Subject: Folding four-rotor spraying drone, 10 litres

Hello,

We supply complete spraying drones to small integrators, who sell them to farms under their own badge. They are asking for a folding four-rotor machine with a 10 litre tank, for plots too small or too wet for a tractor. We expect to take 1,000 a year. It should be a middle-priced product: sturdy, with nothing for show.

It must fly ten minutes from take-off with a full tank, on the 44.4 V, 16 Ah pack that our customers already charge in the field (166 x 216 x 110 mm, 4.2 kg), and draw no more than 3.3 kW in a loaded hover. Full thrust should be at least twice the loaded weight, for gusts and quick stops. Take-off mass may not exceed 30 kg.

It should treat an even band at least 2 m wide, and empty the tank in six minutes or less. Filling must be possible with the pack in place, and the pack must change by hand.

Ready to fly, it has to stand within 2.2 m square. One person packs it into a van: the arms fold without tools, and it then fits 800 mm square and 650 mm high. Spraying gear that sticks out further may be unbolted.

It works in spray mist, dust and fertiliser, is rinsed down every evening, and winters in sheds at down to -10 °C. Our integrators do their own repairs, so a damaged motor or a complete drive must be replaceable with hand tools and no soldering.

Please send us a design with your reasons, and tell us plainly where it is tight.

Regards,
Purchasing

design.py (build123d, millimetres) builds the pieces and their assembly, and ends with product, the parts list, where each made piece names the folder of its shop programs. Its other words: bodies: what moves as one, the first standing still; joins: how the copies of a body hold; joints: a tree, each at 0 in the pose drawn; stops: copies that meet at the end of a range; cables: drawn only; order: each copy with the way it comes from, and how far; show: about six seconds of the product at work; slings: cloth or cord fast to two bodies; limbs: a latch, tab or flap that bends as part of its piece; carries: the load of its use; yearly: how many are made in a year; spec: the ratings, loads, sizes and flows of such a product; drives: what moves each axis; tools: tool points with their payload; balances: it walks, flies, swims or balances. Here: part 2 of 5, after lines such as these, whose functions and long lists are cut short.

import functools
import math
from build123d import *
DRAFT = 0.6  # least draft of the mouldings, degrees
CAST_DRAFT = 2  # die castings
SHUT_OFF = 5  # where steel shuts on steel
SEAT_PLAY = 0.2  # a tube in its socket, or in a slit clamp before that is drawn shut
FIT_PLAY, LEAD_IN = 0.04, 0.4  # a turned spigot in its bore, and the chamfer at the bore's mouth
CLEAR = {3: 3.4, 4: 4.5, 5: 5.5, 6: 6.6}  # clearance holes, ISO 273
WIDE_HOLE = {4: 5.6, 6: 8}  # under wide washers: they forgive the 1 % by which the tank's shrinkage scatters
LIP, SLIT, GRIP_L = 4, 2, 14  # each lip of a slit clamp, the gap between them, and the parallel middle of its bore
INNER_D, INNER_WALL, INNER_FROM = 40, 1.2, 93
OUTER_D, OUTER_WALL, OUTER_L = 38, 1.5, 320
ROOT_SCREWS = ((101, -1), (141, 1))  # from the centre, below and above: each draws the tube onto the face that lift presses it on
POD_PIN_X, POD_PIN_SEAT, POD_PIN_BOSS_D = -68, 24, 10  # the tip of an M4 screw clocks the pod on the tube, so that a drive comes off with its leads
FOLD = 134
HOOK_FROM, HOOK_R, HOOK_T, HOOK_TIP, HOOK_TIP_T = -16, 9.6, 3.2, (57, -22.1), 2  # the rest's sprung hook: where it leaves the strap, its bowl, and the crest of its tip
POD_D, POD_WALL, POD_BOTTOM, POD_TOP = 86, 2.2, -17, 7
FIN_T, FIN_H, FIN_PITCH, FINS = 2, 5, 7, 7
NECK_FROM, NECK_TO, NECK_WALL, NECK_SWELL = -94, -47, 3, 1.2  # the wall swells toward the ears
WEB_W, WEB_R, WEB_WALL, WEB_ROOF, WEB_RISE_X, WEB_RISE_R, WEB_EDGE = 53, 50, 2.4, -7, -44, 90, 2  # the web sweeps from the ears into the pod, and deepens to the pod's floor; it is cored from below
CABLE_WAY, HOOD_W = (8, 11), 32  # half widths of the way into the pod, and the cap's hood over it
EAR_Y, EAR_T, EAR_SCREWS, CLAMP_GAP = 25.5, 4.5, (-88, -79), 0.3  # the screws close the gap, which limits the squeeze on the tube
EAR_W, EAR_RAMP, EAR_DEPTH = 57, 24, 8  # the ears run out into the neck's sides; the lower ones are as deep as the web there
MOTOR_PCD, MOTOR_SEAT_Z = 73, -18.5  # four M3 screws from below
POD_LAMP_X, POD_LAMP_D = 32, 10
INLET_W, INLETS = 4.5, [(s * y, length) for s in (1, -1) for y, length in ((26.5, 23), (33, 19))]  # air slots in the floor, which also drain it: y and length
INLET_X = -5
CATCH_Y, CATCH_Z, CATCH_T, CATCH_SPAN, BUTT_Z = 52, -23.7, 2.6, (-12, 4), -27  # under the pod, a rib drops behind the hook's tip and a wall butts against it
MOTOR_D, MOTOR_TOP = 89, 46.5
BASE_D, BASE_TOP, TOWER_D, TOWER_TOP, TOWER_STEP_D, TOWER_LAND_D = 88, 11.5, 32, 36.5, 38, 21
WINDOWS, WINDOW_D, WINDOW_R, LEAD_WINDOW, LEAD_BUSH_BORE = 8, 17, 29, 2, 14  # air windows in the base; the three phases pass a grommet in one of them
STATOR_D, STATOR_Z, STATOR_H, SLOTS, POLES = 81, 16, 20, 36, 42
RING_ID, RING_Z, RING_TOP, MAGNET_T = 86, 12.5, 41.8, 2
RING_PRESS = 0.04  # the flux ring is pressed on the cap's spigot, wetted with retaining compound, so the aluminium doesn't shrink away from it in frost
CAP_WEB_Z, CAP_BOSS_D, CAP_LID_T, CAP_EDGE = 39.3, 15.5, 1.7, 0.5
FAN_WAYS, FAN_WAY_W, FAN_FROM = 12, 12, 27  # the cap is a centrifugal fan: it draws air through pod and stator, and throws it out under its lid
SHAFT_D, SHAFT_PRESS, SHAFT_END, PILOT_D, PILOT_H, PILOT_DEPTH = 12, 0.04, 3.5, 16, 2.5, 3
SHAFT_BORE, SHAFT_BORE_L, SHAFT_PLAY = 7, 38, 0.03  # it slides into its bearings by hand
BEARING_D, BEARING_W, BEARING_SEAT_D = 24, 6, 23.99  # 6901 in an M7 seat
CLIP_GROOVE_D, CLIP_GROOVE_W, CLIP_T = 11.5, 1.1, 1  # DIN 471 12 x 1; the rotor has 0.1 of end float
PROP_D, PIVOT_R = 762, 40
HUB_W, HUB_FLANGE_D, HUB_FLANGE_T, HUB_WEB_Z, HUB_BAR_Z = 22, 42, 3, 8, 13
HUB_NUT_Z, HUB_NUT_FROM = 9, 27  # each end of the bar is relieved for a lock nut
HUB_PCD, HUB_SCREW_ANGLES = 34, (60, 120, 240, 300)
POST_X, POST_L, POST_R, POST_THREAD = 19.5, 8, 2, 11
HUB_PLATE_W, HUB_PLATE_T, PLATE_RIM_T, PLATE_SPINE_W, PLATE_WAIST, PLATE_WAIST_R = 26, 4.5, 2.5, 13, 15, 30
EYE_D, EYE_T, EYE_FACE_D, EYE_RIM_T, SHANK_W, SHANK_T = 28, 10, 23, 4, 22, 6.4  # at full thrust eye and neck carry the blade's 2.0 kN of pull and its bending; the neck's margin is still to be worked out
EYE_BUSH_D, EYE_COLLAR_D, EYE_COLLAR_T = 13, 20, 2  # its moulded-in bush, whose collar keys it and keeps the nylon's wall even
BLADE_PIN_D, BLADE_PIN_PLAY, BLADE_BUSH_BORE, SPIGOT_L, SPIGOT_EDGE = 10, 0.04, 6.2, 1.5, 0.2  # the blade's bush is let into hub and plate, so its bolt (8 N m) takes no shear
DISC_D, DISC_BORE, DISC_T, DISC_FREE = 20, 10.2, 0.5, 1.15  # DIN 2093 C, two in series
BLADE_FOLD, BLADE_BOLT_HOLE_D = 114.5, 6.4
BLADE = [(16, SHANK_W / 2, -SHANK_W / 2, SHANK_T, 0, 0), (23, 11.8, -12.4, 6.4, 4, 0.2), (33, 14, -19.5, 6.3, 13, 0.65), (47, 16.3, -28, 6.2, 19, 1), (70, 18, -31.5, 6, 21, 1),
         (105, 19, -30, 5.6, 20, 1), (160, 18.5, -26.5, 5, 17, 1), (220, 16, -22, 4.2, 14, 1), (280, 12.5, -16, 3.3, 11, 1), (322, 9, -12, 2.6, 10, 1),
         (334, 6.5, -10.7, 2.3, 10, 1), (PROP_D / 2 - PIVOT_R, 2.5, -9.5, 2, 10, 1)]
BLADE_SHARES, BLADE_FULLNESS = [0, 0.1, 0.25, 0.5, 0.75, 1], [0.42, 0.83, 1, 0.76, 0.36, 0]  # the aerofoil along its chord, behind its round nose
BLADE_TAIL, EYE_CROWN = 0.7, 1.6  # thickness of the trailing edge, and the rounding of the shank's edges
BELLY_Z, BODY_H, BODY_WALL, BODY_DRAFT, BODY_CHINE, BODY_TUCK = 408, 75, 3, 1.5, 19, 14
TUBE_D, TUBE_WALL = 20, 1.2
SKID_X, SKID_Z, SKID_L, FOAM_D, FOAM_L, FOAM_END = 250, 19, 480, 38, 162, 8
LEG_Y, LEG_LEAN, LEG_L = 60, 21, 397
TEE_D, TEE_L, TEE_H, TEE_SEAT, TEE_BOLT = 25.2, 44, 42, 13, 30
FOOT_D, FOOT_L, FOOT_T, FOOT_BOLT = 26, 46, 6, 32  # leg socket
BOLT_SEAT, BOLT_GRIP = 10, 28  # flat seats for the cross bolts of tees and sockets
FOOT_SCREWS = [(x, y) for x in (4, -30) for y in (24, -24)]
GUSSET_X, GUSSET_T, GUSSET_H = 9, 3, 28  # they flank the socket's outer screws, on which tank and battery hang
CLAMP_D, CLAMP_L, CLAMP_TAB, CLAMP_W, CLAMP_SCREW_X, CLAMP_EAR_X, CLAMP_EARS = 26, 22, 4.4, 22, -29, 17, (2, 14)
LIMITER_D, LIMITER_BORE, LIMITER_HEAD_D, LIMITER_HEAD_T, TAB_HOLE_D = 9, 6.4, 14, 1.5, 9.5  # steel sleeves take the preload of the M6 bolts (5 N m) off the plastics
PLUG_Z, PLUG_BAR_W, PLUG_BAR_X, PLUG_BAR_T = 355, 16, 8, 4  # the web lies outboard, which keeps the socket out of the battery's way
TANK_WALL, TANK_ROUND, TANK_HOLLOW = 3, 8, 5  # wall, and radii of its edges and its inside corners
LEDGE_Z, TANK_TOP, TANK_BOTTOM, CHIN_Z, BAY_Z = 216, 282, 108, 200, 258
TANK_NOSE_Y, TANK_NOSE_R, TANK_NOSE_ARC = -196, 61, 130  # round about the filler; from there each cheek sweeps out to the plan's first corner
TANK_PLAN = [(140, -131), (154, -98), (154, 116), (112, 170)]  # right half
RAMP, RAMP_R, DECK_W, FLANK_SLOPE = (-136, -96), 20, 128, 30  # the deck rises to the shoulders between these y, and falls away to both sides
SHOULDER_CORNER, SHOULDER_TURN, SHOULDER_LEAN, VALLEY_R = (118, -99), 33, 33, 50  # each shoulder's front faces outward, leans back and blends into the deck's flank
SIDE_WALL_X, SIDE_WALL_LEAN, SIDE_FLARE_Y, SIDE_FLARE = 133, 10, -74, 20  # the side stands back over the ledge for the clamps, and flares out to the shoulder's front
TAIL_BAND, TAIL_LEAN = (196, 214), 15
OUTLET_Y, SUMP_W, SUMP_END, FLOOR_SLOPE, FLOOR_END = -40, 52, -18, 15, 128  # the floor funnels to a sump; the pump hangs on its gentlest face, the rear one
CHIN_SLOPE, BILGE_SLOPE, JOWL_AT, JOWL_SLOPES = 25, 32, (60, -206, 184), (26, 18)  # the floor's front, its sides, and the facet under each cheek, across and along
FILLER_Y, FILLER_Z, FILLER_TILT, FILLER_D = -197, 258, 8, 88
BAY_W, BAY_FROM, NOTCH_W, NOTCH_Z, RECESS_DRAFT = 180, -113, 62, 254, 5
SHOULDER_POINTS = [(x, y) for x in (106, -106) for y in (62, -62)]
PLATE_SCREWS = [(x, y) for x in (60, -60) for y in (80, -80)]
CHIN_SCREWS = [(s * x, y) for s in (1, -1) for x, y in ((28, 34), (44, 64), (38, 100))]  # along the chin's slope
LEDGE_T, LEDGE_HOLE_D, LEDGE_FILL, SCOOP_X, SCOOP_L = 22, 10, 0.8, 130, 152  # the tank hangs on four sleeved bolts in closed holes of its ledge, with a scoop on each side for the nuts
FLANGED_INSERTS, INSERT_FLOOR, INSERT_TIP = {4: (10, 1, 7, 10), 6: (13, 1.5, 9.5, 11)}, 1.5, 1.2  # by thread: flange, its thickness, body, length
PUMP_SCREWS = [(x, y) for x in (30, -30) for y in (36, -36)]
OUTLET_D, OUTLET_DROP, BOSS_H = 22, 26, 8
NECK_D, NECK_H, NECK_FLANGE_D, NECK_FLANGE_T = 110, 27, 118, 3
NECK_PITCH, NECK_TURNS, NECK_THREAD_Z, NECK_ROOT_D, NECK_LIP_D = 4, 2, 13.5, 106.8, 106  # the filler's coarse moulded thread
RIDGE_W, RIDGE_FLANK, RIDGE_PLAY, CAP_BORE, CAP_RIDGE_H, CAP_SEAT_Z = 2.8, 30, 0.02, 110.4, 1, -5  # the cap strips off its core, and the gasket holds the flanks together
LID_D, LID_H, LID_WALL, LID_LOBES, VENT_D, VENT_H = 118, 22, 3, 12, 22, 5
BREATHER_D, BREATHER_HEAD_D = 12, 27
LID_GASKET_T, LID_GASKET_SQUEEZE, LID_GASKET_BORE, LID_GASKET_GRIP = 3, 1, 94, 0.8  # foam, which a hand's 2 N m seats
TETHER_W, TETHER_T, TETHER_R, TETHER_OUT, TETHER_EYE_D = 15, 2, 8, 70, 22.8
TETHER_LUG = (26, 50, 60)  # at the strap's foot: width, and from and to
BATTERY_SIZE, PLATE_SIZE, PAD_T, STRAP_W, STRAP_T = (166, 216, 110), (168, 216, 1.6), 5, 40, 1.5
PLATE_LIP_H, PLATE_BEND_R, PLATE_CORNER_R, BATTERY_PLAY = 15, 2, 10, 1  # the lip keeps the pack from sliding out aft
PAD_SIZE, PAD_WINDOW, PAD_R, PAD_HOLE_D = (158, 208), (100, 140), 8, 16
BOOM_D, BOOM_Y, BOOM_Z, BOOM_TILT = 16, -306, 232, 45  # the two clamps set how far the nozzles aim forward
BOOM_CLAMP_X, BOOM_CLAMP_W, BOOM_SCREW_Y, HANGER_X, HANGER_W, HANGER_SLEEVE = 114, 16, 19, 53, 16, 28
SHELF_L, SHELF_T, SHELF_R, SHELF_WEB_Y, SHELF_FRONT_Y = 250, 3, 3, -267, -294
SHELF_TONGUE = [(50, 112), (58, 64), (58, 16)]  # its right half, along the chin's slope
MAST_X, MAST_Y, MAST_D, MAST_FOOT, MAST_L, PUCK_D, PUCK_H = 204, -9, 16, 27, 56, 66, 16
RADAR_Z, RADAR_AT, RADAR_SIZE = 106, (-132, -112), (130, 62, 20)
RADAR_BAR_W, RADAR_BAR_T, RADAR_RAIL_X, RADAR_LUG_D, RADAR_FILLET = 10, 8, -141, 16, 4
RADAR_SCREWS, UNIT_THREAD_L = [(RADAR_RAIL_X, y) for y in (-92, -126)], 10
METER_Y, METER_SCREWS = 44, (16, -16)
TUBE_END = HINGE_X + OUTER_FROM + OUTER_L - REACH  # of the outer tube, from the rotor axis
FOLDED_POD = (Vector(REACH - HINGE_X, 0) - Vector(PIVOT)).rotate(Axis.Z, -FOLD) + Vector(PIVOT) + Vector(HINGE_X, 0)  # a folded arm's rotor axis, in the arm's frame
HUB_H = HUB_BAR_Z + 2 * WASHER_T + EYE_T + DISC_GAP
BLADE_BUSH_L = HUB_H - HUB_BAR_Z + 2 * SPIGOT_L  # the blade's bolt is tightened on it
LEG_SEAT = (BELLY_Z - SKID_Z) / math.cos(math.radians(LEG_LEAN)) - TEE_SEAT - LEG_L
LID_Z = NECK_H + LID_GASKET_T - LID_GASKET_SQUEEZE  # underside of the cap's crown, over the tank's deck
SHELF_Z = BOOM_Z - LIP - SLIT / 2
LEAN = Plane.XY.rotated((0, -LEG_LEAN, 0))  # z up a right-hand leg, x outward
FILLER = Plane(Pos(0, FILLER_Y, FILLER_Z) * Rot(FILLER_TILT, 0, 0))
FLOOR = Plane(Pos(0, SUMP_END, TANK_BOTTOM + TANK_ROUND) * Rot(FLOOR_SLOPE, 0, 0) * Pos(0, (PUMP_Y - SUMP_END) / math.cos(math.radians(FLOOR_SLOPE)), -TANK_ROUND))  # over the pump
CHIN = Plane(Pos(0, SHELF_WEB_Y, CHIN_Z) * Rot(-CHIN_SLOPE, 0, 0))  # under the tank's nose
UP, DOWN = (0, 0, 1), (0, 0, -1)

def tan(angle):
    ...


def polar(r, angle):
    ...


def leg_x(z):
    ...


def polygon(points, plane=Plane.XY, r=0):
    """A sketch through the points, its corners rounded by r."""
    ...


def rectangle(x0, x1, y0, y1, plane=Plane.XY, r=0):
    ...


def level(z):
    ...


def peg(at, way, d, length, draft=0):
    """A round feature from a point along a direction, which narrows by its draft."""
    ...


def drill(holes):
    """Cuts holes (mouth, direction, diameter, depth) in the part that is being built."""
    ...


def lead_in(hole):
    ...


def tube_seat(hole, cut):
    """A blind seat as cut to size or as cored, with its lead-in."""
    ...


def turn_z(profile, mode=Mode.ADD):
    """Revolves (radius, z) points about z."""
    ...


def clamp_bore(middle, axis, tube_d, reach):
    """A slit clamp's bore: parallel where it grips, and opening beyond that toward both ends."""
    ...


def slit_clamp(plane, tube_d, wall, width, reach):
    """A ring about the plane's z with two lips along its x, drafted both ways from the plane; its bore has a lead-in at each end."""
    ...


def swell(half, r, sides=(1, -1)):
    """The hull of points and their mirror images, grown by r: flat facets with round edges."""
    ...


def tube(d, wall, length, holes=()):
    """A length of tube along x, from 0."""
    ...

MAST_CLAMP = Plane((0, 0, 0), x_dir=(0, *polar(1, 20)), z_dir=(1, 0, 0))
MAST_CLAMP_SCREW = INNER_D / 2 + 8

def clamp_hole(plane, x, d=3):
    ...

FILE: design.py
def make_mast_clamp(drilled=True):
    with BuildPart() as clamp:
        add(peg((0, MAST_Y, 8), UP, MAST_D + 5.6, MAST_FOOT + 10))
        slit_clamp(MAST_CLAMP, INNER_D, 3, MAST_D + 8, MAST_CLAMP_SCREW + 5)
        drill([((0, MAST_Y, MAST_FOOT), UP, MAST_D + SEAT_PLAY, 20), ((0, MAST_Y, MAST_FOOT), DOWN, MAST_D - 2, MAST_FOOT, DRAFT)])
        if drilled:
            drill([clamp_hole(MAST_CLAMP, MAST_CLAMP_SCREW)])
    return clamp.part


def make_mast():
    return tube(MAST_D, 1, MAST_L)


# Drives

MOTOR_SCREWS = [polar(MOTOR_PCD / 2, a) for a in (45, 135, 225, 315)]
EAR_POINTS = [(x, y) for x in EAR_SCREWS for y in (EAR_Y, -EAR_Y)]
MOUNT_HOLES = [((x, y, POD_TOP), DOWN, CLEAR[3], POD_TOP - MOTOR_SEAT_Z) for x, y in MOTOR_SCREWS]
POD_PIN_TAP = ((POD_PIN_X, 0, -POD_PIN_SEAT), UP, 4, POD_PIN_SEAT - OUTER_D / 2 + 0.2)
MOUNT_TAPS = [*[((x, y, -CLAMP_GAP / 2), DOWN, 3, EAR_DEPTH) for x, y in EAR_POINTS], POD_PIN_TAP]
CLAMP_HOLES = [((x, y, CLAMP_GAP / 2), UP, CLEAR[3] + 0.3, EAR_T, 1.5) for x, y in EAR_POINTS]  # cored
CATCH = level(POD_BOTTOM + 0.5).rotated((0, 0, FOLD - 180))  # its x points at the rest when the arm is folded


def cradle(way, end, ear_t):
    """Half of the tube clamp, with an ear on each side: way is 1 above the arm's axis and -1 below."""
    r, face = OUTER_D / 2 + NECK_WALL + NECK_SWELL, Plane((0, 0, way * CLAMP_GAP / 2), x_dir=(1, 0, 0), z_dir=(0, 0, way))
    ear = [(NECK_FROM + 1, EAR_W / 2), (EAR_SCREWS[1] + 4, EAR_W / 2), (EAR_SCREWS[1] + EAR_RAMP, r - 3)]
    with BuildPart() as half:
        extrude(polygon(ear + [(x, -y) for x, y in ear[::-1]], face, 3), ear_t, taper=CAST_DRAFT)
        fillet(half.faces().sort_by(Axis(face.origin, face.z_dir))[-1].edges(), 0.6)
        add(peg((NECK_FROM, 0, -way * NECK_SWELL), (1, 0, 0), 2 * r, end - NECK_FROM))
        extrude(rectangle(NECK_FROM, end, -EAR_W, EAR_W, face), r, taper=CAST_DRAFT, mode=Mode.INTERSECT)
    return half.part


def pod_plan(inset=0):
    """The pod, and the web that sweeps into it from the clamp."""
    with BuildSketch() as plan:
        Circle(POD_D / 2 - inset)
        add(rectangle(EAR_SCREWS[1] + 3 * inset, 0, inset - WEB_W / 2, WEB_W / 2 - inset))
        fillet(plan.vertices().filter_by_position(Axis.X, -POD_D / 2, 0), WEB_R + inset)
    return plan.sketch


def make_motor_mount(drilled=True):
    r, face, floor = POD_D / 2, -CLAMP_GAP / 2, POD_BOTTOM + POD_WALL
    below = lambda z: Plane((0, 0, z), x_dir=(1, 0, 0), z_dir=DOWN)
    low = r - (face - POD_BOTTOM) * tan(CAST_DRAFT)
    rib, butt = FOLDED_POD.X - CATCH_Y, FOLDED_POD.X - HOOK_TIP[0] - HOOK_TIP_T * 0.7 - 0.2
    with BuildPart() as fins:
        for k in range(FINS):
            y = (k - FINS // 2) * FIN_PITCH
            run = math.sqrt((low - 4) ** 2 - y * y)
            end = POD_LAMP_X - 10 if abs(y) < POD_LAMP_D else min(run, 20) if abs(y) > 18 else run
            extrude(rectangle(-end if abs(y) > 18 else -run, end, y - FIN_T / 2 - 0.3, y + FIN_T / 2 + 0.3, level(POD_BOTTOM + 0.5)), -FIN_H - 0.5, taper=3)
        extrude(rectangle(butt - 1, r, CATCH_SPAN[0] - 2, CATCH_SPAN[1] + 2, CATCH), -FIN_H - 1, taper=-3, mode=Mode.SUBTRACT)  # they end at the hook's way
        depth = CATCH.origin.Z - CATCH_Z
        flare = depth * tan(3)
        extrude(rectangle(butt - CATCH_T - flare, butt + flare, *CATCH_SPAN, CATCH, 1), BUTT_Z - CATCH.origin.Z, taper=3)
        with BuildPart():
            extrude(rectangle(rib - flare, rib + CATCH_T + 2 * flare, *CATCH_SPAN, CATCH, 1), -depth, taper=3)
            split(bisect_by=Plane(CATCH.location * Pos(rib + 0.5, 0, -depth) * Rot(0, -40, 0)))  # its lead-in
    with BuildPart() as web_core:
        with BuildSketch(below(WEB_ROOF)) as pockets:
            add(pod_plan(WEB_WALL + 0.8))
            Circle(r, mode=Mode.SUBTRACT)
            fillet(pockets.vertices(), 1)
        extrude(amount=WEB_ROOF - POD_BOTTOM, taper=-CAST_DRAFT)
    with BuildPart() as mount:
        extrude(below(face) * pod_plan(), face - POD_BOTTOM, taper=CAST_DRAFT)
        with BuildSketch(Plane.XZ):
            with BuildLine():
                sweep = RadiusArc((EAR_SCREWS[1], face - EAR_DEPTH + 0.5), (WEB_RISE_X, POD_BOTTOM), WEB_RISE_R)
                Polyline(sweep @ 1, (EAR_SCREWS[1], POD_BOTTOM), sweep @ 0)
            make_face()
        extrude(amount=r, both=True, mode=Mode.SUBTRACT)
        fillet([edge for edge in mount.edges() if edge.bounding_box().max.Z < face - 1 and edge.bounding_box().size.X > 1], WEB_EDGE)
        add(web_core.part, mode=Mode.SUBTRACT)
        add([peg((0, 0, face), UP, POD_D, POD_TOP - face, CAST_DRAFT), cradle(-1, 8 - r, EAR_DEPTH)])
        with BuildSketch(below(-WEB_WALL - 1)) as pockets:  # beyond the tube's end the web is cored up to its deck
            add(pod_plan(WEB_WALL + 1))
            add(rectangle(TUBE_END + WEB_WALL + 0.5, 0, -r, r), mode=Mode.INTERSECT)
            Circle(r + 0.2, mode=Mode.SUBTRACT)
            Rectangle(2 * POD_D, HOOD_W + WEB_WALL, mode=Mode.SUBTRACT)
            fillet(pockets.vertices(), 1)
        extrude(amount=-POD_BOTTOM, taper=-CAST_DRAFT, mode=Mode.SUBTRACT)
        extrude(rectangle(r - 3, r + 0.2, -8, 8, level(face)), 2.5, both=True, taper=CAST_DRAFT)  # pad for the gate
        with BuildPart(mode=Mode.SUBTRACT) as room:
            turn_z([(0, floor), (r - POD_WALL - 0.9, floor), (r - POD_WALL, POD_TOP), (0, POD_TOP)])
            fillet(room.edges().sort_by(Axis.Z)[0], 1.5)
        for x, y in MOTOR_SCREWS:
            add([peg((x, y, floor - 1), UP, 8.6, POD_TOP - floor + 1, CAST_DRAFT), peg((x, y, POD_BOTTOM + 1), DOWN, 7.6, POD_BOTTOM + 1 - MOTOR_SEAT_Z, 5)])
            extrude(rectangle(MOTOR_PCD / 2, r - 1.2, -3.6, 3.6, level(floor - 0.5).rotated((0, 0, math.degrees(math.atan2(y, x))))), POD_TOP - floor + 0.5, taper=1.5)  # ties the boss to the wall
        add([fins.part, peg(POD_PIN_TAP[0], UP, POD_PIN_BOSS_D, 4, -5)])
        with BuildSketch(level(POD_BOTTOM)):  # air inlets
            for y, length in INLETS:
                with Locations((INLET_X, y)):
                    SlotOverall(length, INLET_W)
        extrude(amount=POD_WALL + 1, taper=3, mode=Mode.SUBTRACT)
        drill([((NECK_FROM - 1, 0, 0), (1, 0, 0), OUTER_D, TUBE_END - NECK_FROM + 1), ((TUBE_END, 0, 0), (1, 0, 0), HOOD_W - 4, 5),
               ((POD_LAMP_X, 0, POD_BOTTOM), UP, POD_LAMP_D, POD_WALL)])
        low, high = CABLE_WAY
        extrude(polygon([(-low, -12), (low, -12), (high, POD_TOP + 3), (-high, POD_TOP + 3)], Plane.YZ.offset(TUBE_END - 1), 2), 18, mode=Mode.SUBTRACT)  # cable way
        if drilled:
            drill(MOUNT_HOLES + MOUNT_TAPS)
        else:
            add([peg((x, y, POD_TOP), DOWN, 3, 9, 1.5) for x, y in MOTOR_SCREWS] + [peg((x, y, MOTOR_SEAT_Z), UP, 3, 9, 1.5) for x, y in MOTOR_SCREWS], mode=Mode.SUBTRACT)
    return mount.part


def make_tube_clamp():
    """Its end wall closes the tube's end, and its hood runs on to the pod's wall over the cable way."""
    face, roof = CLAMP_GAP / 2, POD_TOP - 0.2
    with BuildPart() as clamp:
        add(cradle(1, NECK_TO, EAR_T))
        with BuildSketch(level(face)):
            add(rectangle(TUBE_END, -POD_D / 4, -HOOD_W / 2, HOOD_W / 2))
        extrude(amount=roof - face, taper=CAST_DRAFT)
        add(peg((0, 0, 0), UP, POD_D + 0.4, POD_TOP, -SHUT_OFF), mode=Mode.SUBTRACT)
        with BuildPart(mode=Mode.SUBTRACT):  # the tube's bed, which ends at a drafted wall
            add(peg((NECK_FROM - 1, 0, 0), (1, 0, 0), OUTER_D, NECK_TO - NECK_FROM))
            split(bisect_by=Plane((TUBE_END, 0, OUTER_D / 2), z_dir=(1, 0, tan(CAST_DRAFT))), keep=Keep.BOTTOM)
        extrude(rectangle(TUBE_END - 1, -POD_D / 4, -CABLE_WAY[1], CABLE_WAY[1]), roof - 2.2, taper=10, mode=Mode.SUBTRACT)
        for x in (-84, -74):  # two notches across the crown
            extrude(rectangle(x - 1, x + 1, -12, 12, level(OUTER_D / 2 + 2.2)), 2, taper=-10, mode=Mode.SUBTRACT)
        drill(CLAMP_HOLES)
    return clamp.part


BASE_TAPS = [((x, y, POD_TOP), UP, 3, BASE_TOP - POD_TOP) for x, y in MOTOR_SCREWS]
BASE_WINDOWS = [((*polar(WINDOW_R, 360 * (k + 0.5) / WINDOWS), POD_TOP), UP, WINDOW_D, BASE_TOP - POD_TOP) for k in range(WINDOWS)]
BEARINGS_Z = (POD_TOP, TOWER_TOP - BEARING_W)


def make_motor_base():
    seat, land, tower, lead = BEARING_SEAT_D / 2, TOWER_LAND_D / 2, (TOWER_D - FIT_PLAY) / 2, LEAD_IN
    with BuildPart() as base:
        turn_z([(seat + lead, POD_TOP), (BASE_D / 2, POD_TOP), (BASE_D / 2, BASE_TOP), (TOWER_STEP_D / 2, BASE_TOP), (TOWER_STEP_D / 2, STATOR_Z), (tower, STATOR_Z),
                (tower, TOWER_TOP - 0.5), (tower - 0.5, TOWER_TOP), (seat + lead, TOWER_TOP), (seat, TOWER_TOP - lead), (seat, BEARINGS_Z[1]), (land, BEARINGS_Z[1]),
                (land, POD_TOP + BEARING_W), (seat, POD_TOP + BEARING_W), (seat, POD_TOP + lead)])
        drill(BASE_TAPS + BASE_WINDOWS)
    return base.part


HUB_SCREWS = [polar(HUB_PCD / 2, a) for a in HUB_SCREW_ANGLES]
CAP_TAPS = [((x, y, MOTOR_TOP), DOWN, 3, MOTOR_TOP - CAP_WEB_Z) for x, y in HUB_SCREWS]


def make_rotor_cap():
    r, spigot, bore = MOTOR_D / 2, (RING_ID + RING_PRESS) / 2, SHAFT_D / 2
    with BuildPart() as cap:
        turn_z([(bore + LEAD_IN, MOTOR_TOP), (r - CAP_EDGE, MOTOR_TOP), (r, MOTOR_TOP - CAP_EDGE), (r, RING_TOP), (spigot, RING_TOP), (spigot, CAP_WEB_Z + 0.3), (spigot - 0.3, CAP_WEB_Z),
                (CAP_BOSS_D / 2, CAP_WEB_Z), (CAP_BOSS_D / 2, TOWER_TOP), (bore, TOWER_TOP), (bore, MOTOR_TOP - LEAD_IN)])
        with BuildSketch(level(CAP_WEB_Z)):  # air ways, which leave the fan's vanes between them
            with PolarLocations((FAN_FROM + r) / 2, FAN_WAYS, 180 / FAN_WAYS):
                SlotCenterToCenter(r - FAN_FROM, FAN_WAY_W)
        extrude(amount=MOTOR_TOP - CAP_LID_T - CAP_WEB_Z, mode=Mode.SUBTRACT)
        drill(CAP_TAPS)
    return cap.part


def make_flux_ring():
    with BuildPart() as ring:
        turn_z([(RING_ID / 2, RING_Z), (MOTOR_D / 2, RING_Z), (MOTOR_D / 2, RING_TOP), (RING_ID / 2 + 0.3, RING_TOP), (RING_ID / 2, RING_TOP - 0.3)])
    return ring.part


def make_rotor_shaft():
    r, groove, top = (SHAFT_D - SHAFT_PLAY) / 2, CLIP_GROOVE_D / 2, MOTOR_TOP + PILOT_H
    tight, pilot = (SHAFT_D + SHAFT_PRESS) / 2, (PILOT_D - FIT_PLAY) / 2
    with BuildPart() as shaft:
        turn_z([(0, SHAFT_END + SHAFT_BORE_L + SHAFT_BORE / 2 * tan(20)), (SHAFT_BORE / 2, SHAFT_END + SHAFT_BORE_L), (SHAFT_BORE / 2, SHAFT_END),
                (r - 0.5, SHAFT_END), (r, SHAFT_END + 0.5), (r, POD_TOP - CLIP_GROOVE_W), (groove, POD_TOP - CLIP_GROOVE_W), (groove, POD_TOP),
                (r, POD_TOP), (r, TOWER_TOP), (tight, TOWER_TOP + 0.5), (tight, MOTOR_TOP), (pilot, MOTOR_TOP), (pilot, top - 0.5), (pilot - 0.5, top), (0, top)])
    return shaft.part


def make_stator():
    with BuildPart() as stator:
        with BuildSketch(level(STATOR_Z)):
            Circle(STATOR_D / 2)
            Circle(TOWER_D / 2, mode=Mode.SUBTRACT)
            with PolarLocations(0, SLOTS, 180 / SLOTS):
                Polygon((28, -1.2), (39, -2.2), (39, -0.8), (42, -0.8), (42, 0.8), (39, 0.8), (39, 2.2), (28, 1.2), align=None, mode=Mode.SUBTRACT)
            with PolarLocations(21.5, 6):
                Circle(3.5, mode=Mode.SUBTRACT)
        extrude(amount=STATOR_H)
    return stator.part


def make_winding():
    with BuildPart() as winding:
        with BuildSketch(Plane.YZ.offset(28.5)):
            with Locations((0, STATOR_Z + STATOR_H / 2)):
                RectangleRounded(4.7, STATOR_H + 5, 1.5)
                Rectangle(2.6, STATOR_H, mode=Mode.SUBTRACT)
        one = extrude(amount=10, mode=Mode.PRIVATE)
        add([one.rotate(Axis.Z, 360 * k / SLOTS) for k in range(SLOTS)])
        turn_z([(25, STATOR_Z - 2), (29, STATOR_Z - 2), (29, STATOR_Z - 0.5), (25, STATOR_Z - 0.5)])  # the ring of phase links
    return winding.part


def make_magnets():
    r = (RING_ID - FIT_PLAY) / 2
    with BuildPart() as magnets:
        with BuildSketch(level(STATOR_Z)):
            Circle(r)
            Circle(r - MAGNET_T, mode=Mode.SUBTRACT)
            with PolarLocations(r - MAGNET_T, POLES):
                Rectangle(3, 1, mode=Mode.SUBTRACT)
        extrude(amount=STATOR_H)
    return magnets.part


def ring(bore, outside, height):
    with BuildPart() as part:
        turn_z([(bore / 2, 0), (outside / 2, 0), (outside / 2, height), (bore / 2, height)])
    return part.part


def make_bearing_inner():
    return ring(SHAFT_D, 15.8, BEARING_W)


def make_bearing_outer():
    r, w = BEARING_D / 2, BEARING_W
    with BuildPart() as outer:
        turn_z([(8, 0.3), (10.1, 0.3), (10.1, 0), (r, 0), (r, w), (10.1, w), (10.1, w - 0.3), (8, w - 0.3)])
    return outer.part


def make_circlip():
    inner = CLIP_GROOVE_D / 2
    with BuildPart() as clip:
        with BuildSketch():
            with Locations((0, 0.4)):
                Circle(inner + 1.4)
            with Locations((0, -inner - 1)):
                Rectangle(9, 3.6)
            Circle(inner, mode=Mode.SUBTRACT)
            Rectangle(2.4, 2 * inner, align=(Align.CENTER, Align.MAX), mode=Mode.SUBTRACT)
            with Locations((2.9, -inner - 1.2), (-2.9, -inner - 1.2)):
                Circle(0.85, mode=Mode.SUBTRACT)
        extrude(amount=CLIP_T)
    return clip.part


def make_hub():
    with BuildPart() as hub:
        Cylinder(HUB_FLANGE_D / 2, HUB_FLANGE_T, align=(Align.CENTER, Align.CENTER, Align.MIN))
        with BuildSketch(level(HUB_FLANGE_T)):
            SlotCenterToCenter(2 * PIVOT_R, HUB_W)
        extrude(amount=HUB_BAR_Z - HUB_FLANGE_T)
        with BuildSketch(level(HUB_BAR_Z)):  # posts: they carry the plate and stop the folded blades
            with Locations((POST_X, 0), (-POST_X, 0)):
                RectangleRounded(POST_L, HUB_W, POST_R)
        extrude(amount=HUB_H - HUB_BAR_Z)
        extrude(rectangle(POST_L / 2 - POST_X, POST_X - POST_L / 2, -HUB_W, HUB_W, level(HUB_WEB_Z)), HUB_BAR_Z - HUB_WEB_Z, mode=Mode.SUBTRACT)
        for s in (1, -1):  # room for the nuts
            extrude(rectangle(s * HUB_NUT_FROM, s * 2 * PIVOT_R, -HUB_W, HUB_W), HUB_NUT_Z, mode=Mode.SUBTRACT)
        drill([((0, 0, 0), UP, PILOT_D, PILOT_DEPTH), *[((x, y, 0), UP, CLEAR[3], HUB_FLANGE_T) for x, y in HUB_SCREWS]])
        drill([((s * POST_X, 0, HUB_H), DOWN, d, depth) for s in (1, -1) for d, depth in ((4, POST_THREAD), (3.3, HUB_H))])
        drill([((s * PIVOT_R, 0, HUB_BAR_Z), DOWN, d, depth) for s in (1, -1) for d, depth in ((BLADE_PIN_D, SPIGOT_L), (BLADE_BOLT_HOLE_D, HUB_BAR_Z))])
    return hub.part


def make_hub_plate():
    """A waisted plate with a raised spine."""
    with BuildPart() as plate:
        with BuildSketch():
            SlotCenterToCenter(2 * PIVOT_R, HUB_PLATE_W)
            with GridLocations(0, PLATE_WAIST + 2 * PLATE_WAIST_R, 1, 2):
                Circle(PLATE_WAIST_R, mode=Mode.SUBTRACT)
        extrude(amount=PLATE_RIM_T)
        with BuildSketch():
            SlotCenterToCenter(2 * PIVOT_R, PLATE_SPINE_W)
        extrude(amount=HUB_PLATE_T)
        holes = ((POST_X, CLEAR[4], HUB_PLATE_T), (PIVOT_R, BLADE_BOLT_HOLE_D, HUB_PLATE_T), (PIVOT_R, BLADE_PIN_D, SPIGOT_L))
        drill([((s * x, 0, 0), UP, d, depth) for s in (1, -1) for x, d, depth in holes])
    return plate.part


def make_blade_bush():
    """The blade swings on it, and it centres the washers and springs."""
    bore, r, edge = BLADE_BUSH_BORE / 2, (BLADE_PIN_D - BLADE_PIN_PLAY) / 2, SPIGOT_EDGE
    with BuildPart() as bush:
        turn_z([(bore, 0), (r - edge, 0), (r, edge), (r, BLADE_BUSH_L - edge), (r - edge, BLADE_BUSH_L), (bore, BLADE_BUSH_L)])
    return bush.part


def make_eye_bush():
    """The blade is moulded round it, and shrinks onto it."""
    bore, r, collar, low, high = BLADE_PIN_D / 2, EYE_BUSH_D / 2, EYE_COLLAR_D / 2, (EYE_T - EYE_COLLAR_T) / 2, (EYE_T + EYE_COLLAR_T) / 2
    with BuildPart() as bush:
        turn_z([(bore, 0), (r, 0), (r, low), (collar, low), (collar, high), (r, high), (r, EYE_T), (bore, EYE_T)])
    return bush.part


def make_blade_spring():
    """Drawn unloaded; the hub plate presses each pair down."""
    with BuildPart() as disc:
        turn_z([(DISC_D / 2, 0), (DISC_D / 2, DISC_T), (DISC_BORE / 2, DISC_FREE), (DISC_BORE / 2, DISC_FREE - DISC_T)])
    return disc.part


def blade_rounds(row):
    """How far a row's round nose and its tail stand out beyond its back and face."""
    thickness, grown = row[3], row[5]
    nose = BLADE_TAIL + (thickness - BLADE_TAIL) * BLADE_FULLNESS[0]
    return [EYE_CROWN * (1 - grown) + 0.4 * edge * grown for edge in (nose, BLADE_TAIL)]


def blade_line(row, side):
    """Points across the blade at one row, leading edge first: side 1 is its back, -1 its face, 0 its camber line."""
    x, lead, trail, thickness, angle, grown = row
    nose, tail = blade_rounds(row)
    points = []
    for share, full in zip(BLADE_SHARES, BLADE_FULLNESS):
        y = lead - nose + (trail + tail - lead + nose) * share
        half = (BLADE_TAIL + (thickness - BLADE_TAIL) * (full * grown + 1 - grown)) / 2
        points.append(Vector(x, y, y * tan(angle) + grown * 0.12 * (lead - trail) * share * (1 - share) + side * half))
    return points


def blade_section(row):
    upper, middle, lower = (blade_line(row, side) for side in (1, 0, -1))
    nose, tail = blade_rounds(row)
    return Face(Wire([Edge.make_spline(upper, parameters=BLADE_SHARES), Edge.make_three_point_arc(upper[-1], middle[-1] - Vector(0, tail), lower[-1]),
                      Edge.make_spline(lower, parameters=BLADE_SHARES), Edge.make_three_point_arc(lower[0], middle[0] + Vector(0, nose), upper[0])]))


def make_blade_ccw():
    """A round eye, a narrow neck, and a shoulder that swells into the aerofoil. The blades of a hub are matched to 0.2 g."""
    r, face, rim = EYE_D / 2, (EYE_FACE_D / 2, EYE_T / 2), (EYE_D / 2 - 0.1, EYE_RIM_T / 2)
    with BuildPart() as blade:
        with BuildSketch(Plane.YZ.offset(BLADE[0][0])):
            with BuildLine():
                flat, half = SHANK_W / 2 - EYE_CROWN, SHANK_T / 2
                for s in (1, -1):
                    Line((-flat, s * half), (flat, s * half))
                    ThreePointArc((s * flat, half), (s * SHANK_W / 2, 0), (s * flat, -half))
            make_face()
        extrude(amount=BLADE[0][0], dir=(-1, 0, 0))
        loft([blade_section(row) for row in BLADE])
        turn_z([(0, EYE_T / 2), face, rim, (r, 0), (rim[0], -rim[1]), (face[0], -face[1]), (0, -EYE_T / 2)])
        drill([((0, 0, -t / 2), UP, d, t) for d, t in ((EYE_BUSH_D, 2 * EYE_T), (EYE_COLLAR_D, EYE_COLLAR_T))])
    return blade.part


def make_blade_cw():
    with BuildPart() as blade:
        add(make_blade_ccw())
        mirror(about=Plane.XZ, mode=Mode.REPLACE)
    return blade.part


# Landing gear

LEG_HOLES = [((TEE_BOLT - TEE_SEAT, 0, TUBE_D / 2), DOWN, CLEAR[4] - 0.3, TUBE_D), ((LEG_L + LEG_SEAT - FOOT_BOLT, TUBE_D / 2, 0), (0, -1, 0), CLEAR[4] - 0.3, TUBE_D)]

SKID_HOLES = [((SKID_L / 2 + y, 0, TUBE_D / 2), DOWN, CLEAR[4] - 0.3, TUBE_D) for y in (LEG_Y, -LEG_Y)]


def make_leg():
    return tube(TUBE_D, TUBE_WALL, LEG_L, LEG_HOLES)


def make_skid():
    return tube(TUBE_D, TUBE_WALL, SKID_L, SKID_HOLES)


def make_skid_sleeve():
    """Along z from its mouth; its far end is closed."""
    r, bore = FOAM_D / 2, TUBE_D / 2 - 0.2
    with BuildPart() as sleeve:
        turn_z([(bore, 0), (r - 3, 0), (r, 8), (r - 0.5, FOAM_L), (0, FOAM_L), (0, FOAM_L - FOAM_END), (bore, FOAM_L - FOAM_END)])
        fillet(sleeve.edges().filter_by(GeomType.CIRCLE).sort_by(Axis.Z)[-1], 4)
    return sleeve.part


def make_boom_plug():
    """Its ribs are drawn as the tube bends them."""
    r = BOOM_D / 2
    ribs = [(x, z - dz) for z in (-1.5, -4.5, -7.5) for x, dz in ((r - 1.8, 0), (r - 1, 0), (r - 1, 1.5), (r - 1.8, 2.3))]
    with BuildPart() as plug:
        turn_z([(0, 3), (r - 1, 3), (r, 2), (r, 0), (r - 1.8, 0), *ribs, (r - 3, -9.8), (r - 3, 1), (0, 1)])
    return plug.part


TEE_HOLES = [((BOLT_GRIP / 2, 0, z), (-1, 0, 0), CLEAR[4] - 0.3, BOLT_GRIP) for z in (0, TEE_BOLT)]


def make_skid_tee():
    bore = TUBE_D + SEAT_PLAY
    with BuildPart() as tee:
        add([peg((0, -TEE_L / 2, 0), (0, 1, 0), TEE_D + 0.4, TEE_L), peg((0, 0, 0), UP, TEE_D, TEE_H)])
        add([peg((0, 0, z), (s, 0, 0), BOLT_SEAT, BOLT_GRIP / 2, 2) for z in (0, TEE_BOLT) for s in (1, -1)])
        drill([((0, -TEE_L / 2, 0), (0, 1, 0), bore, TEE_L), ((0, 0, TEE_SEAT), UP, bore, TEE_H), ((0, 0, 0), UP, bore - 2, TEE_H)])
        add(peg((0, 0, TEE_H), DOWN, bore + 1.2, 0.8, 45), mode=Mode.SUBTRACT)
        drill(TEE_HOLES)
    return tee.part


FOOT_SEAT = (-LEAN.z_dir * FOOT_L, LEAN.z_dir, TUBE_D + SEAT_PLAY, FOOT_L - LEG_SEAT)
FOOT_WAYS = [(polar(ROOT_SCREWS[0][0], 45)[0] - leg_x(BELLY_Z), s * (polar(ROOT_SCREWS[0][0], 45)[1] - LEG_Y)) for s in (1, -1)]  # for a key, to the arm's lower screw
FOOT_HOLES = [*[((x, y, -FOOT_T - 1), UP, 8, FOOT_T + 1) for x, y in FOOT_WAYS], *[((x, y, -FOOT_T - 1), UP, CLEAR[4], FOOT_T + 1) for x, y in FOOT_SCREWS],
              (LEAN.from_local_coords((0, FOOT_D, -FOOT_BOLT)), (0, -1, 0), CLEAR[4] - 0.3, 2 * FOOT_D)]


def make_leg_socket(drilled=True):
    """It is drawn from its mould along the leg."""
    down, bore = -LEAN.z_dir, TUBE_D + SEAT_PLAY
    with BuildPart() as socket:
        add(peg(down * -10, down, FOOT_D + 2 * (FOOT_BOLT + 10) * tan(DRAFT), FOOT_L + 10, DRAFT))
        loft([rectangle(-32, -12, -1.8, 1.8, LEAN.offset(10)), rectangle(-13.5, -12, -1.2, 1.2, LEAN.offset(-26))], ruled=True)  # a gusset toward the middle
        x, y = (size / 2 + (FOOT_BOLT + 10) * tan(DRAFT) for size in (BOLT_SEAT, BOLT_GRIP - 0.1))
        extrude(rectangle(-x, x, -y, y, LEAN.offset(10)), -FOOT_BOLT - 10 - BOLT_SEAT / 2, taper=DRAFT)
        split(bisect_by=Plane.XY, keep=Keep.BOTTOM)
        shift = FOOT_T * tan(LEG_LEAN)
        loft([rectangle(-37, 16, -30, 30, r=6), rectangle(-36.8 + shift, 15.8 + shift, -29.8, 29.8, level(-FOOT_T), 5.8)], ruled=True)
        for s in (1, -1):  # two gussets run across the flange and down into the barrel
            root, tip, half = shift + s * GUSSET_X, shift + s * GUSSET_X + GUSSET_H * tan(LEG_LEAN), GUSSET_T / 2 - GUSSET_H * tan(1.2 * DRAFT)
            loft([rectangle(root - GUSSET_T / 2, root + GUSSET_T / 2, -29.5, 29.5, level(-FOOT_T)), rectangle(tip - half, tip + half, -8, 8, level(-FOOT_T - GUSSET_H))], ruled=True)
        end = bore if drilled else bore - 0.2 - 2 * FOOT_SEAT[3] * tan(DRAFT)
        drill([*tube_seat(FOOT_SEAT, drilled), (down * LEG_SEAT, -down, end, end / 7, 59), (down * (LEG_SEAT + 0.1), -down, bore - 2.4, 20, DRAFT)])  # the seat ends in the drill's cone
        if drilled:
            drill(FOOT_HOLES)
    return socket.part


def ear_face(z):
    """From the slit of a leg clamp to the outside of its ears, z along the leg."""
    return LIP + SLIT / 2 - (z + 10) * tan(DRAFT)


LEG_CLAMP_HOLES = [*[(LEAN.from_local_coords((CLAMP_EAR_X, 6, z)), (0, -1, 0), CLEAR[3], 12) for z in CLAMP_EARS],
                   ((CLAMP_SCREW_X, 0, CLAMP_TAB + 0.5), DOWN, TAB_HOLE_D, CLAMP_TAB + 0.5)]


def make_leg_clamp():
    """A slit collar with a level tab; it is drawn from its mould along the leg."""
    foot, up, half, end = LEAN.offset(-10), LEAN.z_dir, CLAMP_W / 2, CLAMP_SCREW_X - 8.5
    with BuildPart() as clamp:
        add(peg(foot.origin, up, CLAMP_D + 0.8, CLAMP_L + 10, 1))
        extrude(rectangle(0, CLAMP_EAR_X + 5, -ear_face(-10), ear_face(-10), foot, 1), CLAMP_L + 9.5, taper=DRAFT)
        for s in (1, -1):  # cheeks each side of the screw
            loft([rectangle(end + 2, -6, s * (half - 3.2), s * (half - 0.2), level(1)), rectangle(end + 3, -14, s * (half - 3), s * (half - 0.5), level(14))], ruled=True)
        split(bisect_by=Plane.XY, keep=Keep.TOP)
        loft([rectangle(end + 1.6, -5, -half, half, r=2), rectangle(end, -7, 0.1 - half, half - 0.1, level(CLAMP_TAB), 2)], ruled=True)
        drill([*clamp_bore(up * CLAMP_L / 2, up, TUBE_D, CLAMP_L), lead_in((up * CLAMP_L, -up, TUBE_D + SEAT_PLAY, CLAMP_L))])
        chamfer(clamp.faces().sort_by(Axis.Z)[0].inner_wires()[0].edges(), 0.6)
        extrude(rectangle(0, CLAMP_EAR_X + 6, -SLIT / 2, SLIT / 2, foot), 2 * CLAMP_L, taper=-DRAFT, mode=Mode.SUBTRACT)
        drill(LEG_CLAMP_HOLES)
    return clamp.part


def make_limiter(grip):
    """A headed sleeve that a bolt is tightened on; z = 0 is under its head."""
    bore, r, head = LIMITER_BORE / 2, LIMITER_D / 2, LIMITER_HEAD_D / 2
    with BuildPart() as sleeve:
        turn_z([(bore, -grip), (r - 0.2, -grip), (r, 0.2 - grip), (r, 0), (head, 0), (head, LIMITER_HEAD_T), (bore, LIMITER_HEAD_T)])
    return sleeve.part


def make_ledge_sleeve():
    return make_limiter(CLAMP_TAB + LEDGE_T)


def make_tab_sleeve():
    return make_limiter(CLAMP_TAB)


PLUG_RINGS = [Plane((0, s * LEG_Y, 0), x_dir=(0, s, 0), z_dir=UP) for s in (-1, 1)]
PLUG_RING_SCREW, PLUG_SCREWS = TUBE_D / 2 + 7, (25, -25)
PLUG_BAR_HOLES = [*[clamp_hole(plane, PLUG_RING_SCREW) for plane in PLUG_RINGS], *[((PLUG_BAR_X + PLUG_BAR_T, y, 0), (-1, 0, 0), CLEAR[3], PLUG_BAR_T) for y in PLUG_SCREWS]]


def make_plug_bar():
    """It spans the two right legs; z runs along them."""
    with BuildPart() as bar:
        extrude(rectangle(PLUG_BAR_X, PLUG_BAR_X + PLUG_BAR_T, 2 - LEG_Y, LEG_Y - 2), PLUG_BAR_W / 2 - 0.5, both=True, taper=DRAFT)
        for plane in PLUG_RINGS:
            slit_clamp(plane, TUBE_D, 2.6, PLUG_BAR_W, PLUG_RING_SCREW + 4.5)
        drill(PLUG_BAR_HOLES)
    return bar.part


RADAR_CLAMP_X = -leg_x(RADAR_Z) - CLAMP_SCREW_X
RAIL_POINTS = RADAR_SCREWS + [(RADAR_RAIL_X, METER_Y + y) for y in METER_SCREWS]
RAIL_HOLES = [((x, y, RADAR_BAR_T), DOWN, CLEAR[4], RADAR_BAR_T) for x, y in RAIL_POINTS]


def make_radar_plate(drilled=True):
    """An open frame of bars, with a lug round each hole."""
    bolts, half = [(RADAR_CLAMP_X, y) for y in (LEG_Y, -LEG_Y)], RADAR_BAR_W / 2
    with BuildPart() as bracket:
        with BuildSketch():
            for y in (LEG_Y, 0, -LEG_Y):
                add(rectangle(RADAR_CLAMP_X, RADAR_RAIL_X, y - half, y + half))
            for x, front in ((RADAR_CLAMP_X, -LEG_Y), RADAR_SCREWS[-1]):
                add(rectangle(x - half, x + half, front, LEG_Y))
            with Locations(*bolts, *RAIL_POINTS):
                Circle(RADAR_LUG_D / 2)
            for amount in (RADAR_FILLET, -RADAR_FILLET):  # rounds its inside corners
                offset(amount=amount)
            with Locations(*bolts):
                Circle(CLEAR[6] / 2, mode=Mode.SUBTRACT)
        extrude(amount=RADAR_BAR_T)
        if drilled:
            drill(RAIL_HOLES)
    return bracket.part


# Tank and boom

TANK_SCREW_X = leg_x(LEDGE_Z) + CLAMP_SCREW_X
LEDGE_BOLTS = [(s * TANK_SCREW_X, t * LEG_Y) for s in (1, -1) for t in (-1, 1)]
# inserts: mouth, direction into the tank, thread
TANK_INSERTS = [*[((x, y, BAY_Z), DOWN, 4) for x, y in PLATE_SCREWS], *[((x, y, TANK_TOP), DOWN, 4) for x, y in SHOULDER_POINTS],
                *[(FLOOR.from_local_coords((x, y, 0)), FLOOR.z_dir, 4) for x, y in PUMP_SCREWS]]
CHIN_INSERTS = [(CHIN.from_local_coords((x, y, 0)), CHIN.z_dir, 6) for x, y in CHIN_SCREWS]
OUTLET_HOLE = ((0, OUTLET_Y, TANK_BOTTOM - 1), UP, OUTLET_D, TANK_WALL + 2)


def insert_outline(d):
    """An insert's side, from its flange to its closed end: radius and depth."""
    flange, t, body, length = FLANGED_INSERTS[d]
    return [(flange / 2, t), (body / 2, t), (body / 2, length - INSERT_TIP), (body / 2 - INSERT_TIP, length)]


@functools.cache
def insert_form(d, wall=0):
    """An insert's pocket along z from its mouth, or the tank's wall round it."""
    side = insert_outline(d)
    half = [(side[0][0], -1), *side]
    with BuildPart() as form:
        with BuildSketch(Plane.XZ):
            Polygon(*half, *[(-x, z) for x, z in half[::-1]], align=None)
            if wall:
                offset(amount=wall, kind=Kind.ARC)
                Trapezoid(2 * (side[0][0] + 2 * wall), wall + side[0][0] - side[1][0], 45, align=(Align.CENTER, Align.MIN))  # the melt fills the corner at its foot
            split(bisect_by=Plane.YZ)
        revolve(axis=Axis.Z)
    return form.part


def ledge_hole(wall=0):
    """A bolt's way through the ledge, down from z = 0, or the tank's wall round it, which the melt flares at both ends."""
    r, flare = LEDGE_HOLE_D / 2 + wall, 2 * wall / 3
    ends = [(r + flare, flare - wall - LEDGE_FILL), (r, -wall - LEDGE_FILL)] if wall else [(r, 1)]
    with BuildPart() as hole:
        turn_z([(0, ends[0][1]), *ends, *[(x, -LEDGE_T - z) for x, z in [(0, ends[0][1]), *ends][::-1]]])
    return hole.part


def recess(x0, x1, y0, y1, z, way=1):
    """What a drafted recess with its floor at z takes out of the tank's core; way is 1 from above and -1 from below."""
    corners = [(x + dx * inset, y + dy * inset, z + way * (TANK_HOLLOW + rise)) for rise in (0, 50) for inset in [TANK_HOLLOW - rise * tan(RECESS_DRAFT)]
               for x, dx in ((x0, 1), (x1, -1)) for y, dy in ((y0, 1), (y1, -1))]
    return swell(corners, TANK_ROUND + TANK_HOLLOW, [1])


@functools.cache
def tank_core():
    """Its plan, cut to its side view, with facets under it and hollows for the shoulders' fronts, the ledges, the battery and its strap."""
    r, front, (corner, rear), far = TANK_ROUND, SHELF_WEB_Y, TANK_PLAN[-1], 300
    top, low = TANK_TOP - r, TANK_BOTTOM + r
    chin = CHIN_Z + r / math.cos(math.radians(CHIN_SLOPE))
    deck = lambda y: (y, FILLER_Z + (y - FILLER_Y) * tan(FILLER_TILT) - r / math.cos(math.radians(FILLER_TILT)))
    with BuildSketch(level(low)) as plan:
        with BuildLine():
            nose = CenterArc((0, TANK_NOSE_Y), TANK_NOSE_R, -90 - TANK_NOSE_ARC / 2, TANK_NOSE_ARC)
            mirror([TangentArc(nose @ 1, TANK_PLAN[0], tangent=nose % 1), Polyline(*TANK_PLAN)], Plane.YZ)
            Line((corner, rear), (-corner, rear))
        make_face()
    with BuildSketch(Plane.YZ) as side:
        Polygon((front, chin), (front + (chin - low) / tan(CHIN_SLOPE), low), (SUMP_END, low), (FLOOR_END, low + (FLOOR_END - SUMP_END) * tan(FLOOR_SLOPE)),
                *[(rear, z) for z in TAIL_BAND], (rear - (top - TAIL_BAND[1]) * tan(TAIL_LEAN), top), (RAMP[1], top), deck(RAMP[0]), deck(front), align=None)
        fillet(side.vertices().sort_by_distance(deck(RAMP[0]))[0], RAMP_R)
    with BuildPart() as valleys:  # between each shoulder's front and the deck's flank
        extrude(rectangle(DECK_W / 2 + 5, far, -far, RAMP[1], level(LEDGE_Z)), far)
        shoulder = Plane(Pos(*SHOULDER_CORNER, top) * Rot(0, 0, SHOULDER_TURN) * Rot(90 - SHOULDER_LEAN, 0, 0))
        for face in (shoulder, Plane(FILLER.location * Pos(DECK_W / 2, 0, -r) * Rot(0, FLANK_SLOPE, 0))):
            split(bisect_by=face.offset(VALLEY_R))
        offset(amount=VALLEY_R, kind=Kind.ARC)
        mirror(about=Plane.YZ)
    with BuildPart() as ledges:
        x, z, height = SIDE_WALL_X + TANK_HOLLOW, LEDGE_Z + TANK_HOLLOW, TANK_TOP - LEDGE_Z
        foot = [(x, far), (x, SIDE_FLARE_Y), (x + 80 * tan(SIDE_FLARE), SIDE_FLARE_Y - 80), (far, SIDE_FLARE_Y - 80), (far, far)]
        lean = Vector(-height * tan(SIDE_WALL_LEAN), RAMP[1] - SIDE_FLARE_Y, height)
        add(swell([tuple(Vector(*p, z) + lean * k) for p in foot for k in (0, 1)], r + TANK_HOLLOW, [1]))
        add(recess(SCOOP_X, far, -SCOOP_L / 2, SCOOP_L / 2, LEDGE_Z - LEDGE_T, -1))
        mirror(about=Plane.YZ)
    with BuildPart() as core:
        extrude(plan.sketch, top - low, dir=UP)
        extrude(side.sketch, far, both=True, mode=Mode.INTERSECT)
        for s in (1, -1):
            split(bisect_by=Plane((s * SUMP_W / 2, 0, low), z_dir=(-s * tan(BILGE_SLOPE), 0, 1)))
            split(bisect_by=Plane((s * JOWL_AT[0], *JOWL_AT[1:]), z_dir=(-s * tan(JOWL_SLOPES[0]), tan(JOWL_SLOPES[1]), 1)))
        for hollow in (valleys.part, ledges.part, recess(-BAY_W / 2, BAY_W / 2, BAY_FROM, far, BAY_Z), recess(-far, far, -NOTCH_W / 2, NOTCH_W / 2, NOTCH_Z)):
            add(hollow, mode=Mode.SUBTRACT)
    return core.part


@functools.cache
def tank_form(wall=0):
    """The tank's outside, or what lies one wall inside it. Its upright walls need no draft, since the HDPE shrinks off them."""
    with BuildPart() as form:
        add(tank_core())
        offset(amount=TANK_ROUND - wall, kind=Kind.ARC)
        add([*[Pos(x, y, LEDGE_Z) * ledge_hole(wall) for x, y in LEDGE_BOLTS],
             *[Plane(at, z_dir=way) * insert_form(d, wall) for at, way, d in CHIN_INSERTS + TANK_INSERTS]], mode=Mode.SUBTRACT)
    return form.part


def make_tank():
    with BuildPart() as tank:
        add(tank_form())
        add(tank_form(TANK_WALL), mode=Mode.SUBTRACT)
        drill([(FILLER.origin + FILLER.z_dir, -FILLER.z_dir, FILLER_D, TANK_WALL + 2), OUTLET_HOLE])
    return tank.part


def ridge(root, crest, z):
    """The filler's thread from one radius to another. It starts on +x at height z, and its crest falls away from the flank that bears."""
    side = math.copysign(1, crest - root)
    half = lambda r: RIDGE_W / 2 - side * (r - root) * tan(RIDGE_FLANK)
    sunk, back = root - side * 0.3, crest - side * 0.2
    with BuildPart() as turns:
        with BuildLine() as path:
            Helix(NECK_PITCH, NECK_PITCH * NECK_TURNS, root, center=(0, 0, z))
        sweep(polygon([(r, z + way * side * half(r)) for r, way in ((sunk, -1), (crest, -1), (back, 1), (sunk, 1))], Plane.XZ), path.line, is_frenet=True)
    return turns.part


def make_filler_neck():
    """Spin-welded into the tank's deck; z = 0 is the deck."""
    root, lip, pilot, t, top = NECK_ROOT_D / 2, NECK_LIP_D / 2, FILLER_D / 2 - 0.1, NECK_FLANGE_T, LID_Z + CAP_SEAT_Z - 0.5
    with BuildPart() as neck:
        turn_z([(pilot - 2.5, -3), (pilot, -3), (pilot, 0), (NECK_FLANGE_D / 2, 0), (NECK_FLANGE_D / 2, t), (root, t), (root, top), (lip, top), (lip - 0.2, NECK_H),
                (root - 2.7, NECK_H), (root - 3.2, t), (pilot - 2.65, t)])
        add(ridge(root, NECK_D / 2, NECK_THREAD_Z))
    return neck.part


def make_filler_cap():
    """z = 0 is the underside of its crown."""
    r, skirt, top, seat, bore = LID_D / 2, LID_WALL - LID_H, LID_WALL, NECK_ROOT_D / 2, CAP_BORE / 2
    under = RIDGE_W - (bore - seat) * tan(RIDGE_FLANK) + RIDGE_PLAY  # from the neck's thread to the cap's
    with BuildPart() as cap:
        turn_z([(0, 0), (seat - 0.1, 0), (seat, CAP_SEAT_Z), (bore - 0.15, CAP_SEAT_Z), (bore + 0.05, skirt), (r, skirt), (r - 0.4, top - 1), (r - 3, top + 1.5), (r - 5.5, top + 1.5), (r - 7, top), (0, top)])
        add(ridge(bore, bore - CAP_RIDGE_H, NECK_THREAD_Z - under - LID_Z))
        scallop = peg((r + 23, 0, skirt - 1), (-tan(1), 0, 1), 50, LID_H + 5)
        add([scallop.rotate(Axis.Z, 360 * (k + 0.5) / LID_LOBES) for k in range(LID_LOBES)], mode=Mode.SUBTRACT)
        for angle in (30, 150, 270):
            extrude(rectangle(VENT_D / 2 - 2, r - 5, -2.5, 2.5, level(top - 0.5).rotated((0, 0, angle))), 1.7, taper=20)
        add(peg((0, 0, top - 1), UP, VENT_D, VENT_H + 1, 1))
        add([peg((0, 0, 0), UP, VENT_D - 6, VENT_H + 0.5, 2), peg((0, 0, 0), UP, BREATHER_D, 2 * VENT_H)], mode=Mode.SUBTRACT)  # seat of the breather
    return cap.part


def make_cap_gasket():
    return ring(LID_GASKET_BORE, NECK_ROOT_D + LID_GASKET_GRIP, LID_GASKET_T)


TETHER_RISE = LID_Z + LID_WALL + 1.6 - NECK_FLANGE_T  # from its ring on the neck to its eye on the cap


def tether_lug():
    width, start, end = TETHER_LUG
    return rectangle(-width / 2, width / 2, -end, -start, r=2)


def make_tether():
    """A rubber strap with a ring for the neck and an eye in which the cap turns; it leaves toward -y."""
    t, out, r = TETHER_T, -TETHER_OUT, TETHER_R
    with BuildPart() as tether:
        with BuildSketch(Plane.YZ):
            add(rectangle(out, 20, 0, TETHER_RISE + t, r=r + t))
            add(rectangle(out + t, 20, t, TETHER_RISE, r=r), mode=Mode.SUBTRACT)
            add(rectangle(0, 30, -1, 60), mode=Mode.SUBTRACT)
        extrude(amount=TETHER_W / 2, both=True)
        add([peg((0, 0, 0), UP, NECK_FLANGE_D + 2, t), peg((0, 0, TETHER_RISE), UP, VENT_D + 10, t)])
        extrude(tether_lug(), t)
        drill([((0, 0, 0), UP, NECK_ROOT_D + 0.4, t), ((0, 0, TETHER_RISE), UP, TETHER_EYE_D, t)])
    return tether.part


STRAP_X, PLATE_LIP_Y = BATTERY_SIZE[0] / 2 + STRAP_T / 2, BATTERY_SIZE[1] / 2 + BATTERY_PLAY


def battery_plate_outline(rear):
    """The plate's flat, as far back as y = rear."""
    width, length, _ = PLATE_SIZE
    with BuildSketch() as flat:
        add(rectangle(-width / 2, width / 2, -length / 2, rear))
        fillet(flat.vertices().group_by(Axis.Y)[0], PLATE_CORNER_R)
        RectangleRounded(2 * STRAP_X + 14, STRAP_W + 12, 4)
        with Locations((STRAP_X, 0), (-STRAP_X, 0)):
            SlotOverall(STRAP_W + 4, 4, rotation=90, mode=Mode.SUBTRACT)
        with Locations(*PLATE_SCREWS):
            Circle(WIDE_HOLE[4] / 2, mode=Mode.SUBTRACT)
        for side in (1, -1):
            with Locations((side * 32, 0)), GridLocations(0, 17, 1, 9):
                SlotOverall(46, 6, rotation=side * 35, mode=Mode.SUBTRACT)
            with Locations((0, side * 66)), GridLocations(width - 14, 36, 2, 2):  # slots along the sides
                SlotOverall(28, 4, rotation=90, mode=Mode.SUBTRACT)
    return flat.sketch


def make_battery_plate():
    width, _, t = PLATE_SIZE
    with BuildPart() as plate:
        extrude(battery_plate_outline(PLATE_LIP_Y - PLATE_BEND_R), t)
        with BuildSketch(Plane.YZ) as lip:
            y, start = PLATE_LIP_Y, PLATE_LIP_Y - PLATE_BEND_R - 1
            Polygon((start, 0), (y + t, 0), (y + t, PLATE_LIP_H), (y, PLATE_LIP_H), (y, t), (start, t), align=None)
            for corner, radius in (((y, t), PLATE_BEND_R), ((y + t, 0), PLATE_BEND_R + t)):
                fillet(lip.vertices().sort_by_distance(corner)[0], radius)
        extrude(amount=width / 2, both=True)
        fillet(plate.edges().filter_by(Axis.Y).group_by(Axis.Z)[-1], PLATE_CORNER_R / 2)
    return plate.part


def make_battery_pad():
    with BuildPart() as pad:
        with BuildSketch():
            RectangleRounded(*PAD_SIZE, PAD_R)
            RectangleRounded(*PAD_WINDOW, PAD_R, mode=Mode.SUBTRACT)
            with Locations(*PLATE_SCREWS):
                Circle(PAD_HOLE_D / 2, mode=Mode.SUBTRACT)
        extrude(amount=PAD_T)
    return pad.part


SHELF_HOLES = [(x, BOOM_Y + BOOM_SCREW_Y) for x in (BOOM_CLAMP_X, -BOOM_CLAMP_X)]


def make_boom_bracket():
    """A Z of sheet: its tongue lies under the tank's chin, its shelf carries the boom. Drawn where it sits."""
    t, web, r, (_, length) = SHELF_T, SHELF_WEB_Y, SHELF_R, SHELF_TONGUE[0]
    on_chin = lambda y, z: tuple(CHIN.from_local_coords((0, y, z)))[1:]
    knee = on_chin(-t * tan(45 - CHIN_SLOPE / 2), -t)
    with BuildPart() as bracket:
        with BuildSketch(Plane.YZ) as side:
            Polygon(on_chin(length, 0), (web, CHIN_Z), (web, SHELF_Z), (SHELF_FRONT_Y, SHELF_Z), (SHELF_FRONT_Y, SHELF_Z - t), (web - t, SHELF_Z - t), knee, on_chin(length, -t), align=None)
            for corner, radius in (((web, CHIN_Z), r), (knee, r + t), ((web, SHELF_Z), r + t), ((web - t, SHELF_Z - t), r)):
                fillet(side.vertices().sort_by_distance(corner)[0], radius)
        extrude(amount=SHELF_L / 2, both=True)
        for s in (1, -1):
            cut = [*SHELF_TONGUE, (SHELF_L / 2, SHELF_TONGUE[-1][1]), (SHELF_L / 2, length)]
            extrude(polygon([(s * x, y) for x, y in cut], CHIN), -t, mode=Mode.SUBTRACT)
        drill([(at, -way, WIDE_HOLE[6], t) for at, way, _ in CHIN_INSERTS] + [((x, y, SHELF_Z), DOWN, CLEAR[4], t) for x, y in SHELF_HOLES])
    return bracket.part


BOOM_RING = Plane((0, 0, 0), x_dir=(0, 1, 0), z_dir=(1, 0, 0))  # about the boom, its lips toward +y
HANGER_RING, HANGER_SCREW = BOOM_RING.rotated((90, 0, 0)), BOOM_D / 2 + 6.5  # its lips opposite the hose


def make_boom_clamp():
    with BuildPart() as clamp:
        slit_clamp(BOOM_RING, BOOM_D, 3.2, BOOM_CLAMP_W, BOOM_SCREW_Y + 7)
        drill([clamp_hole(BOOM_RING, BOOM_SCREW_Y, 4)])
    return clamp.part
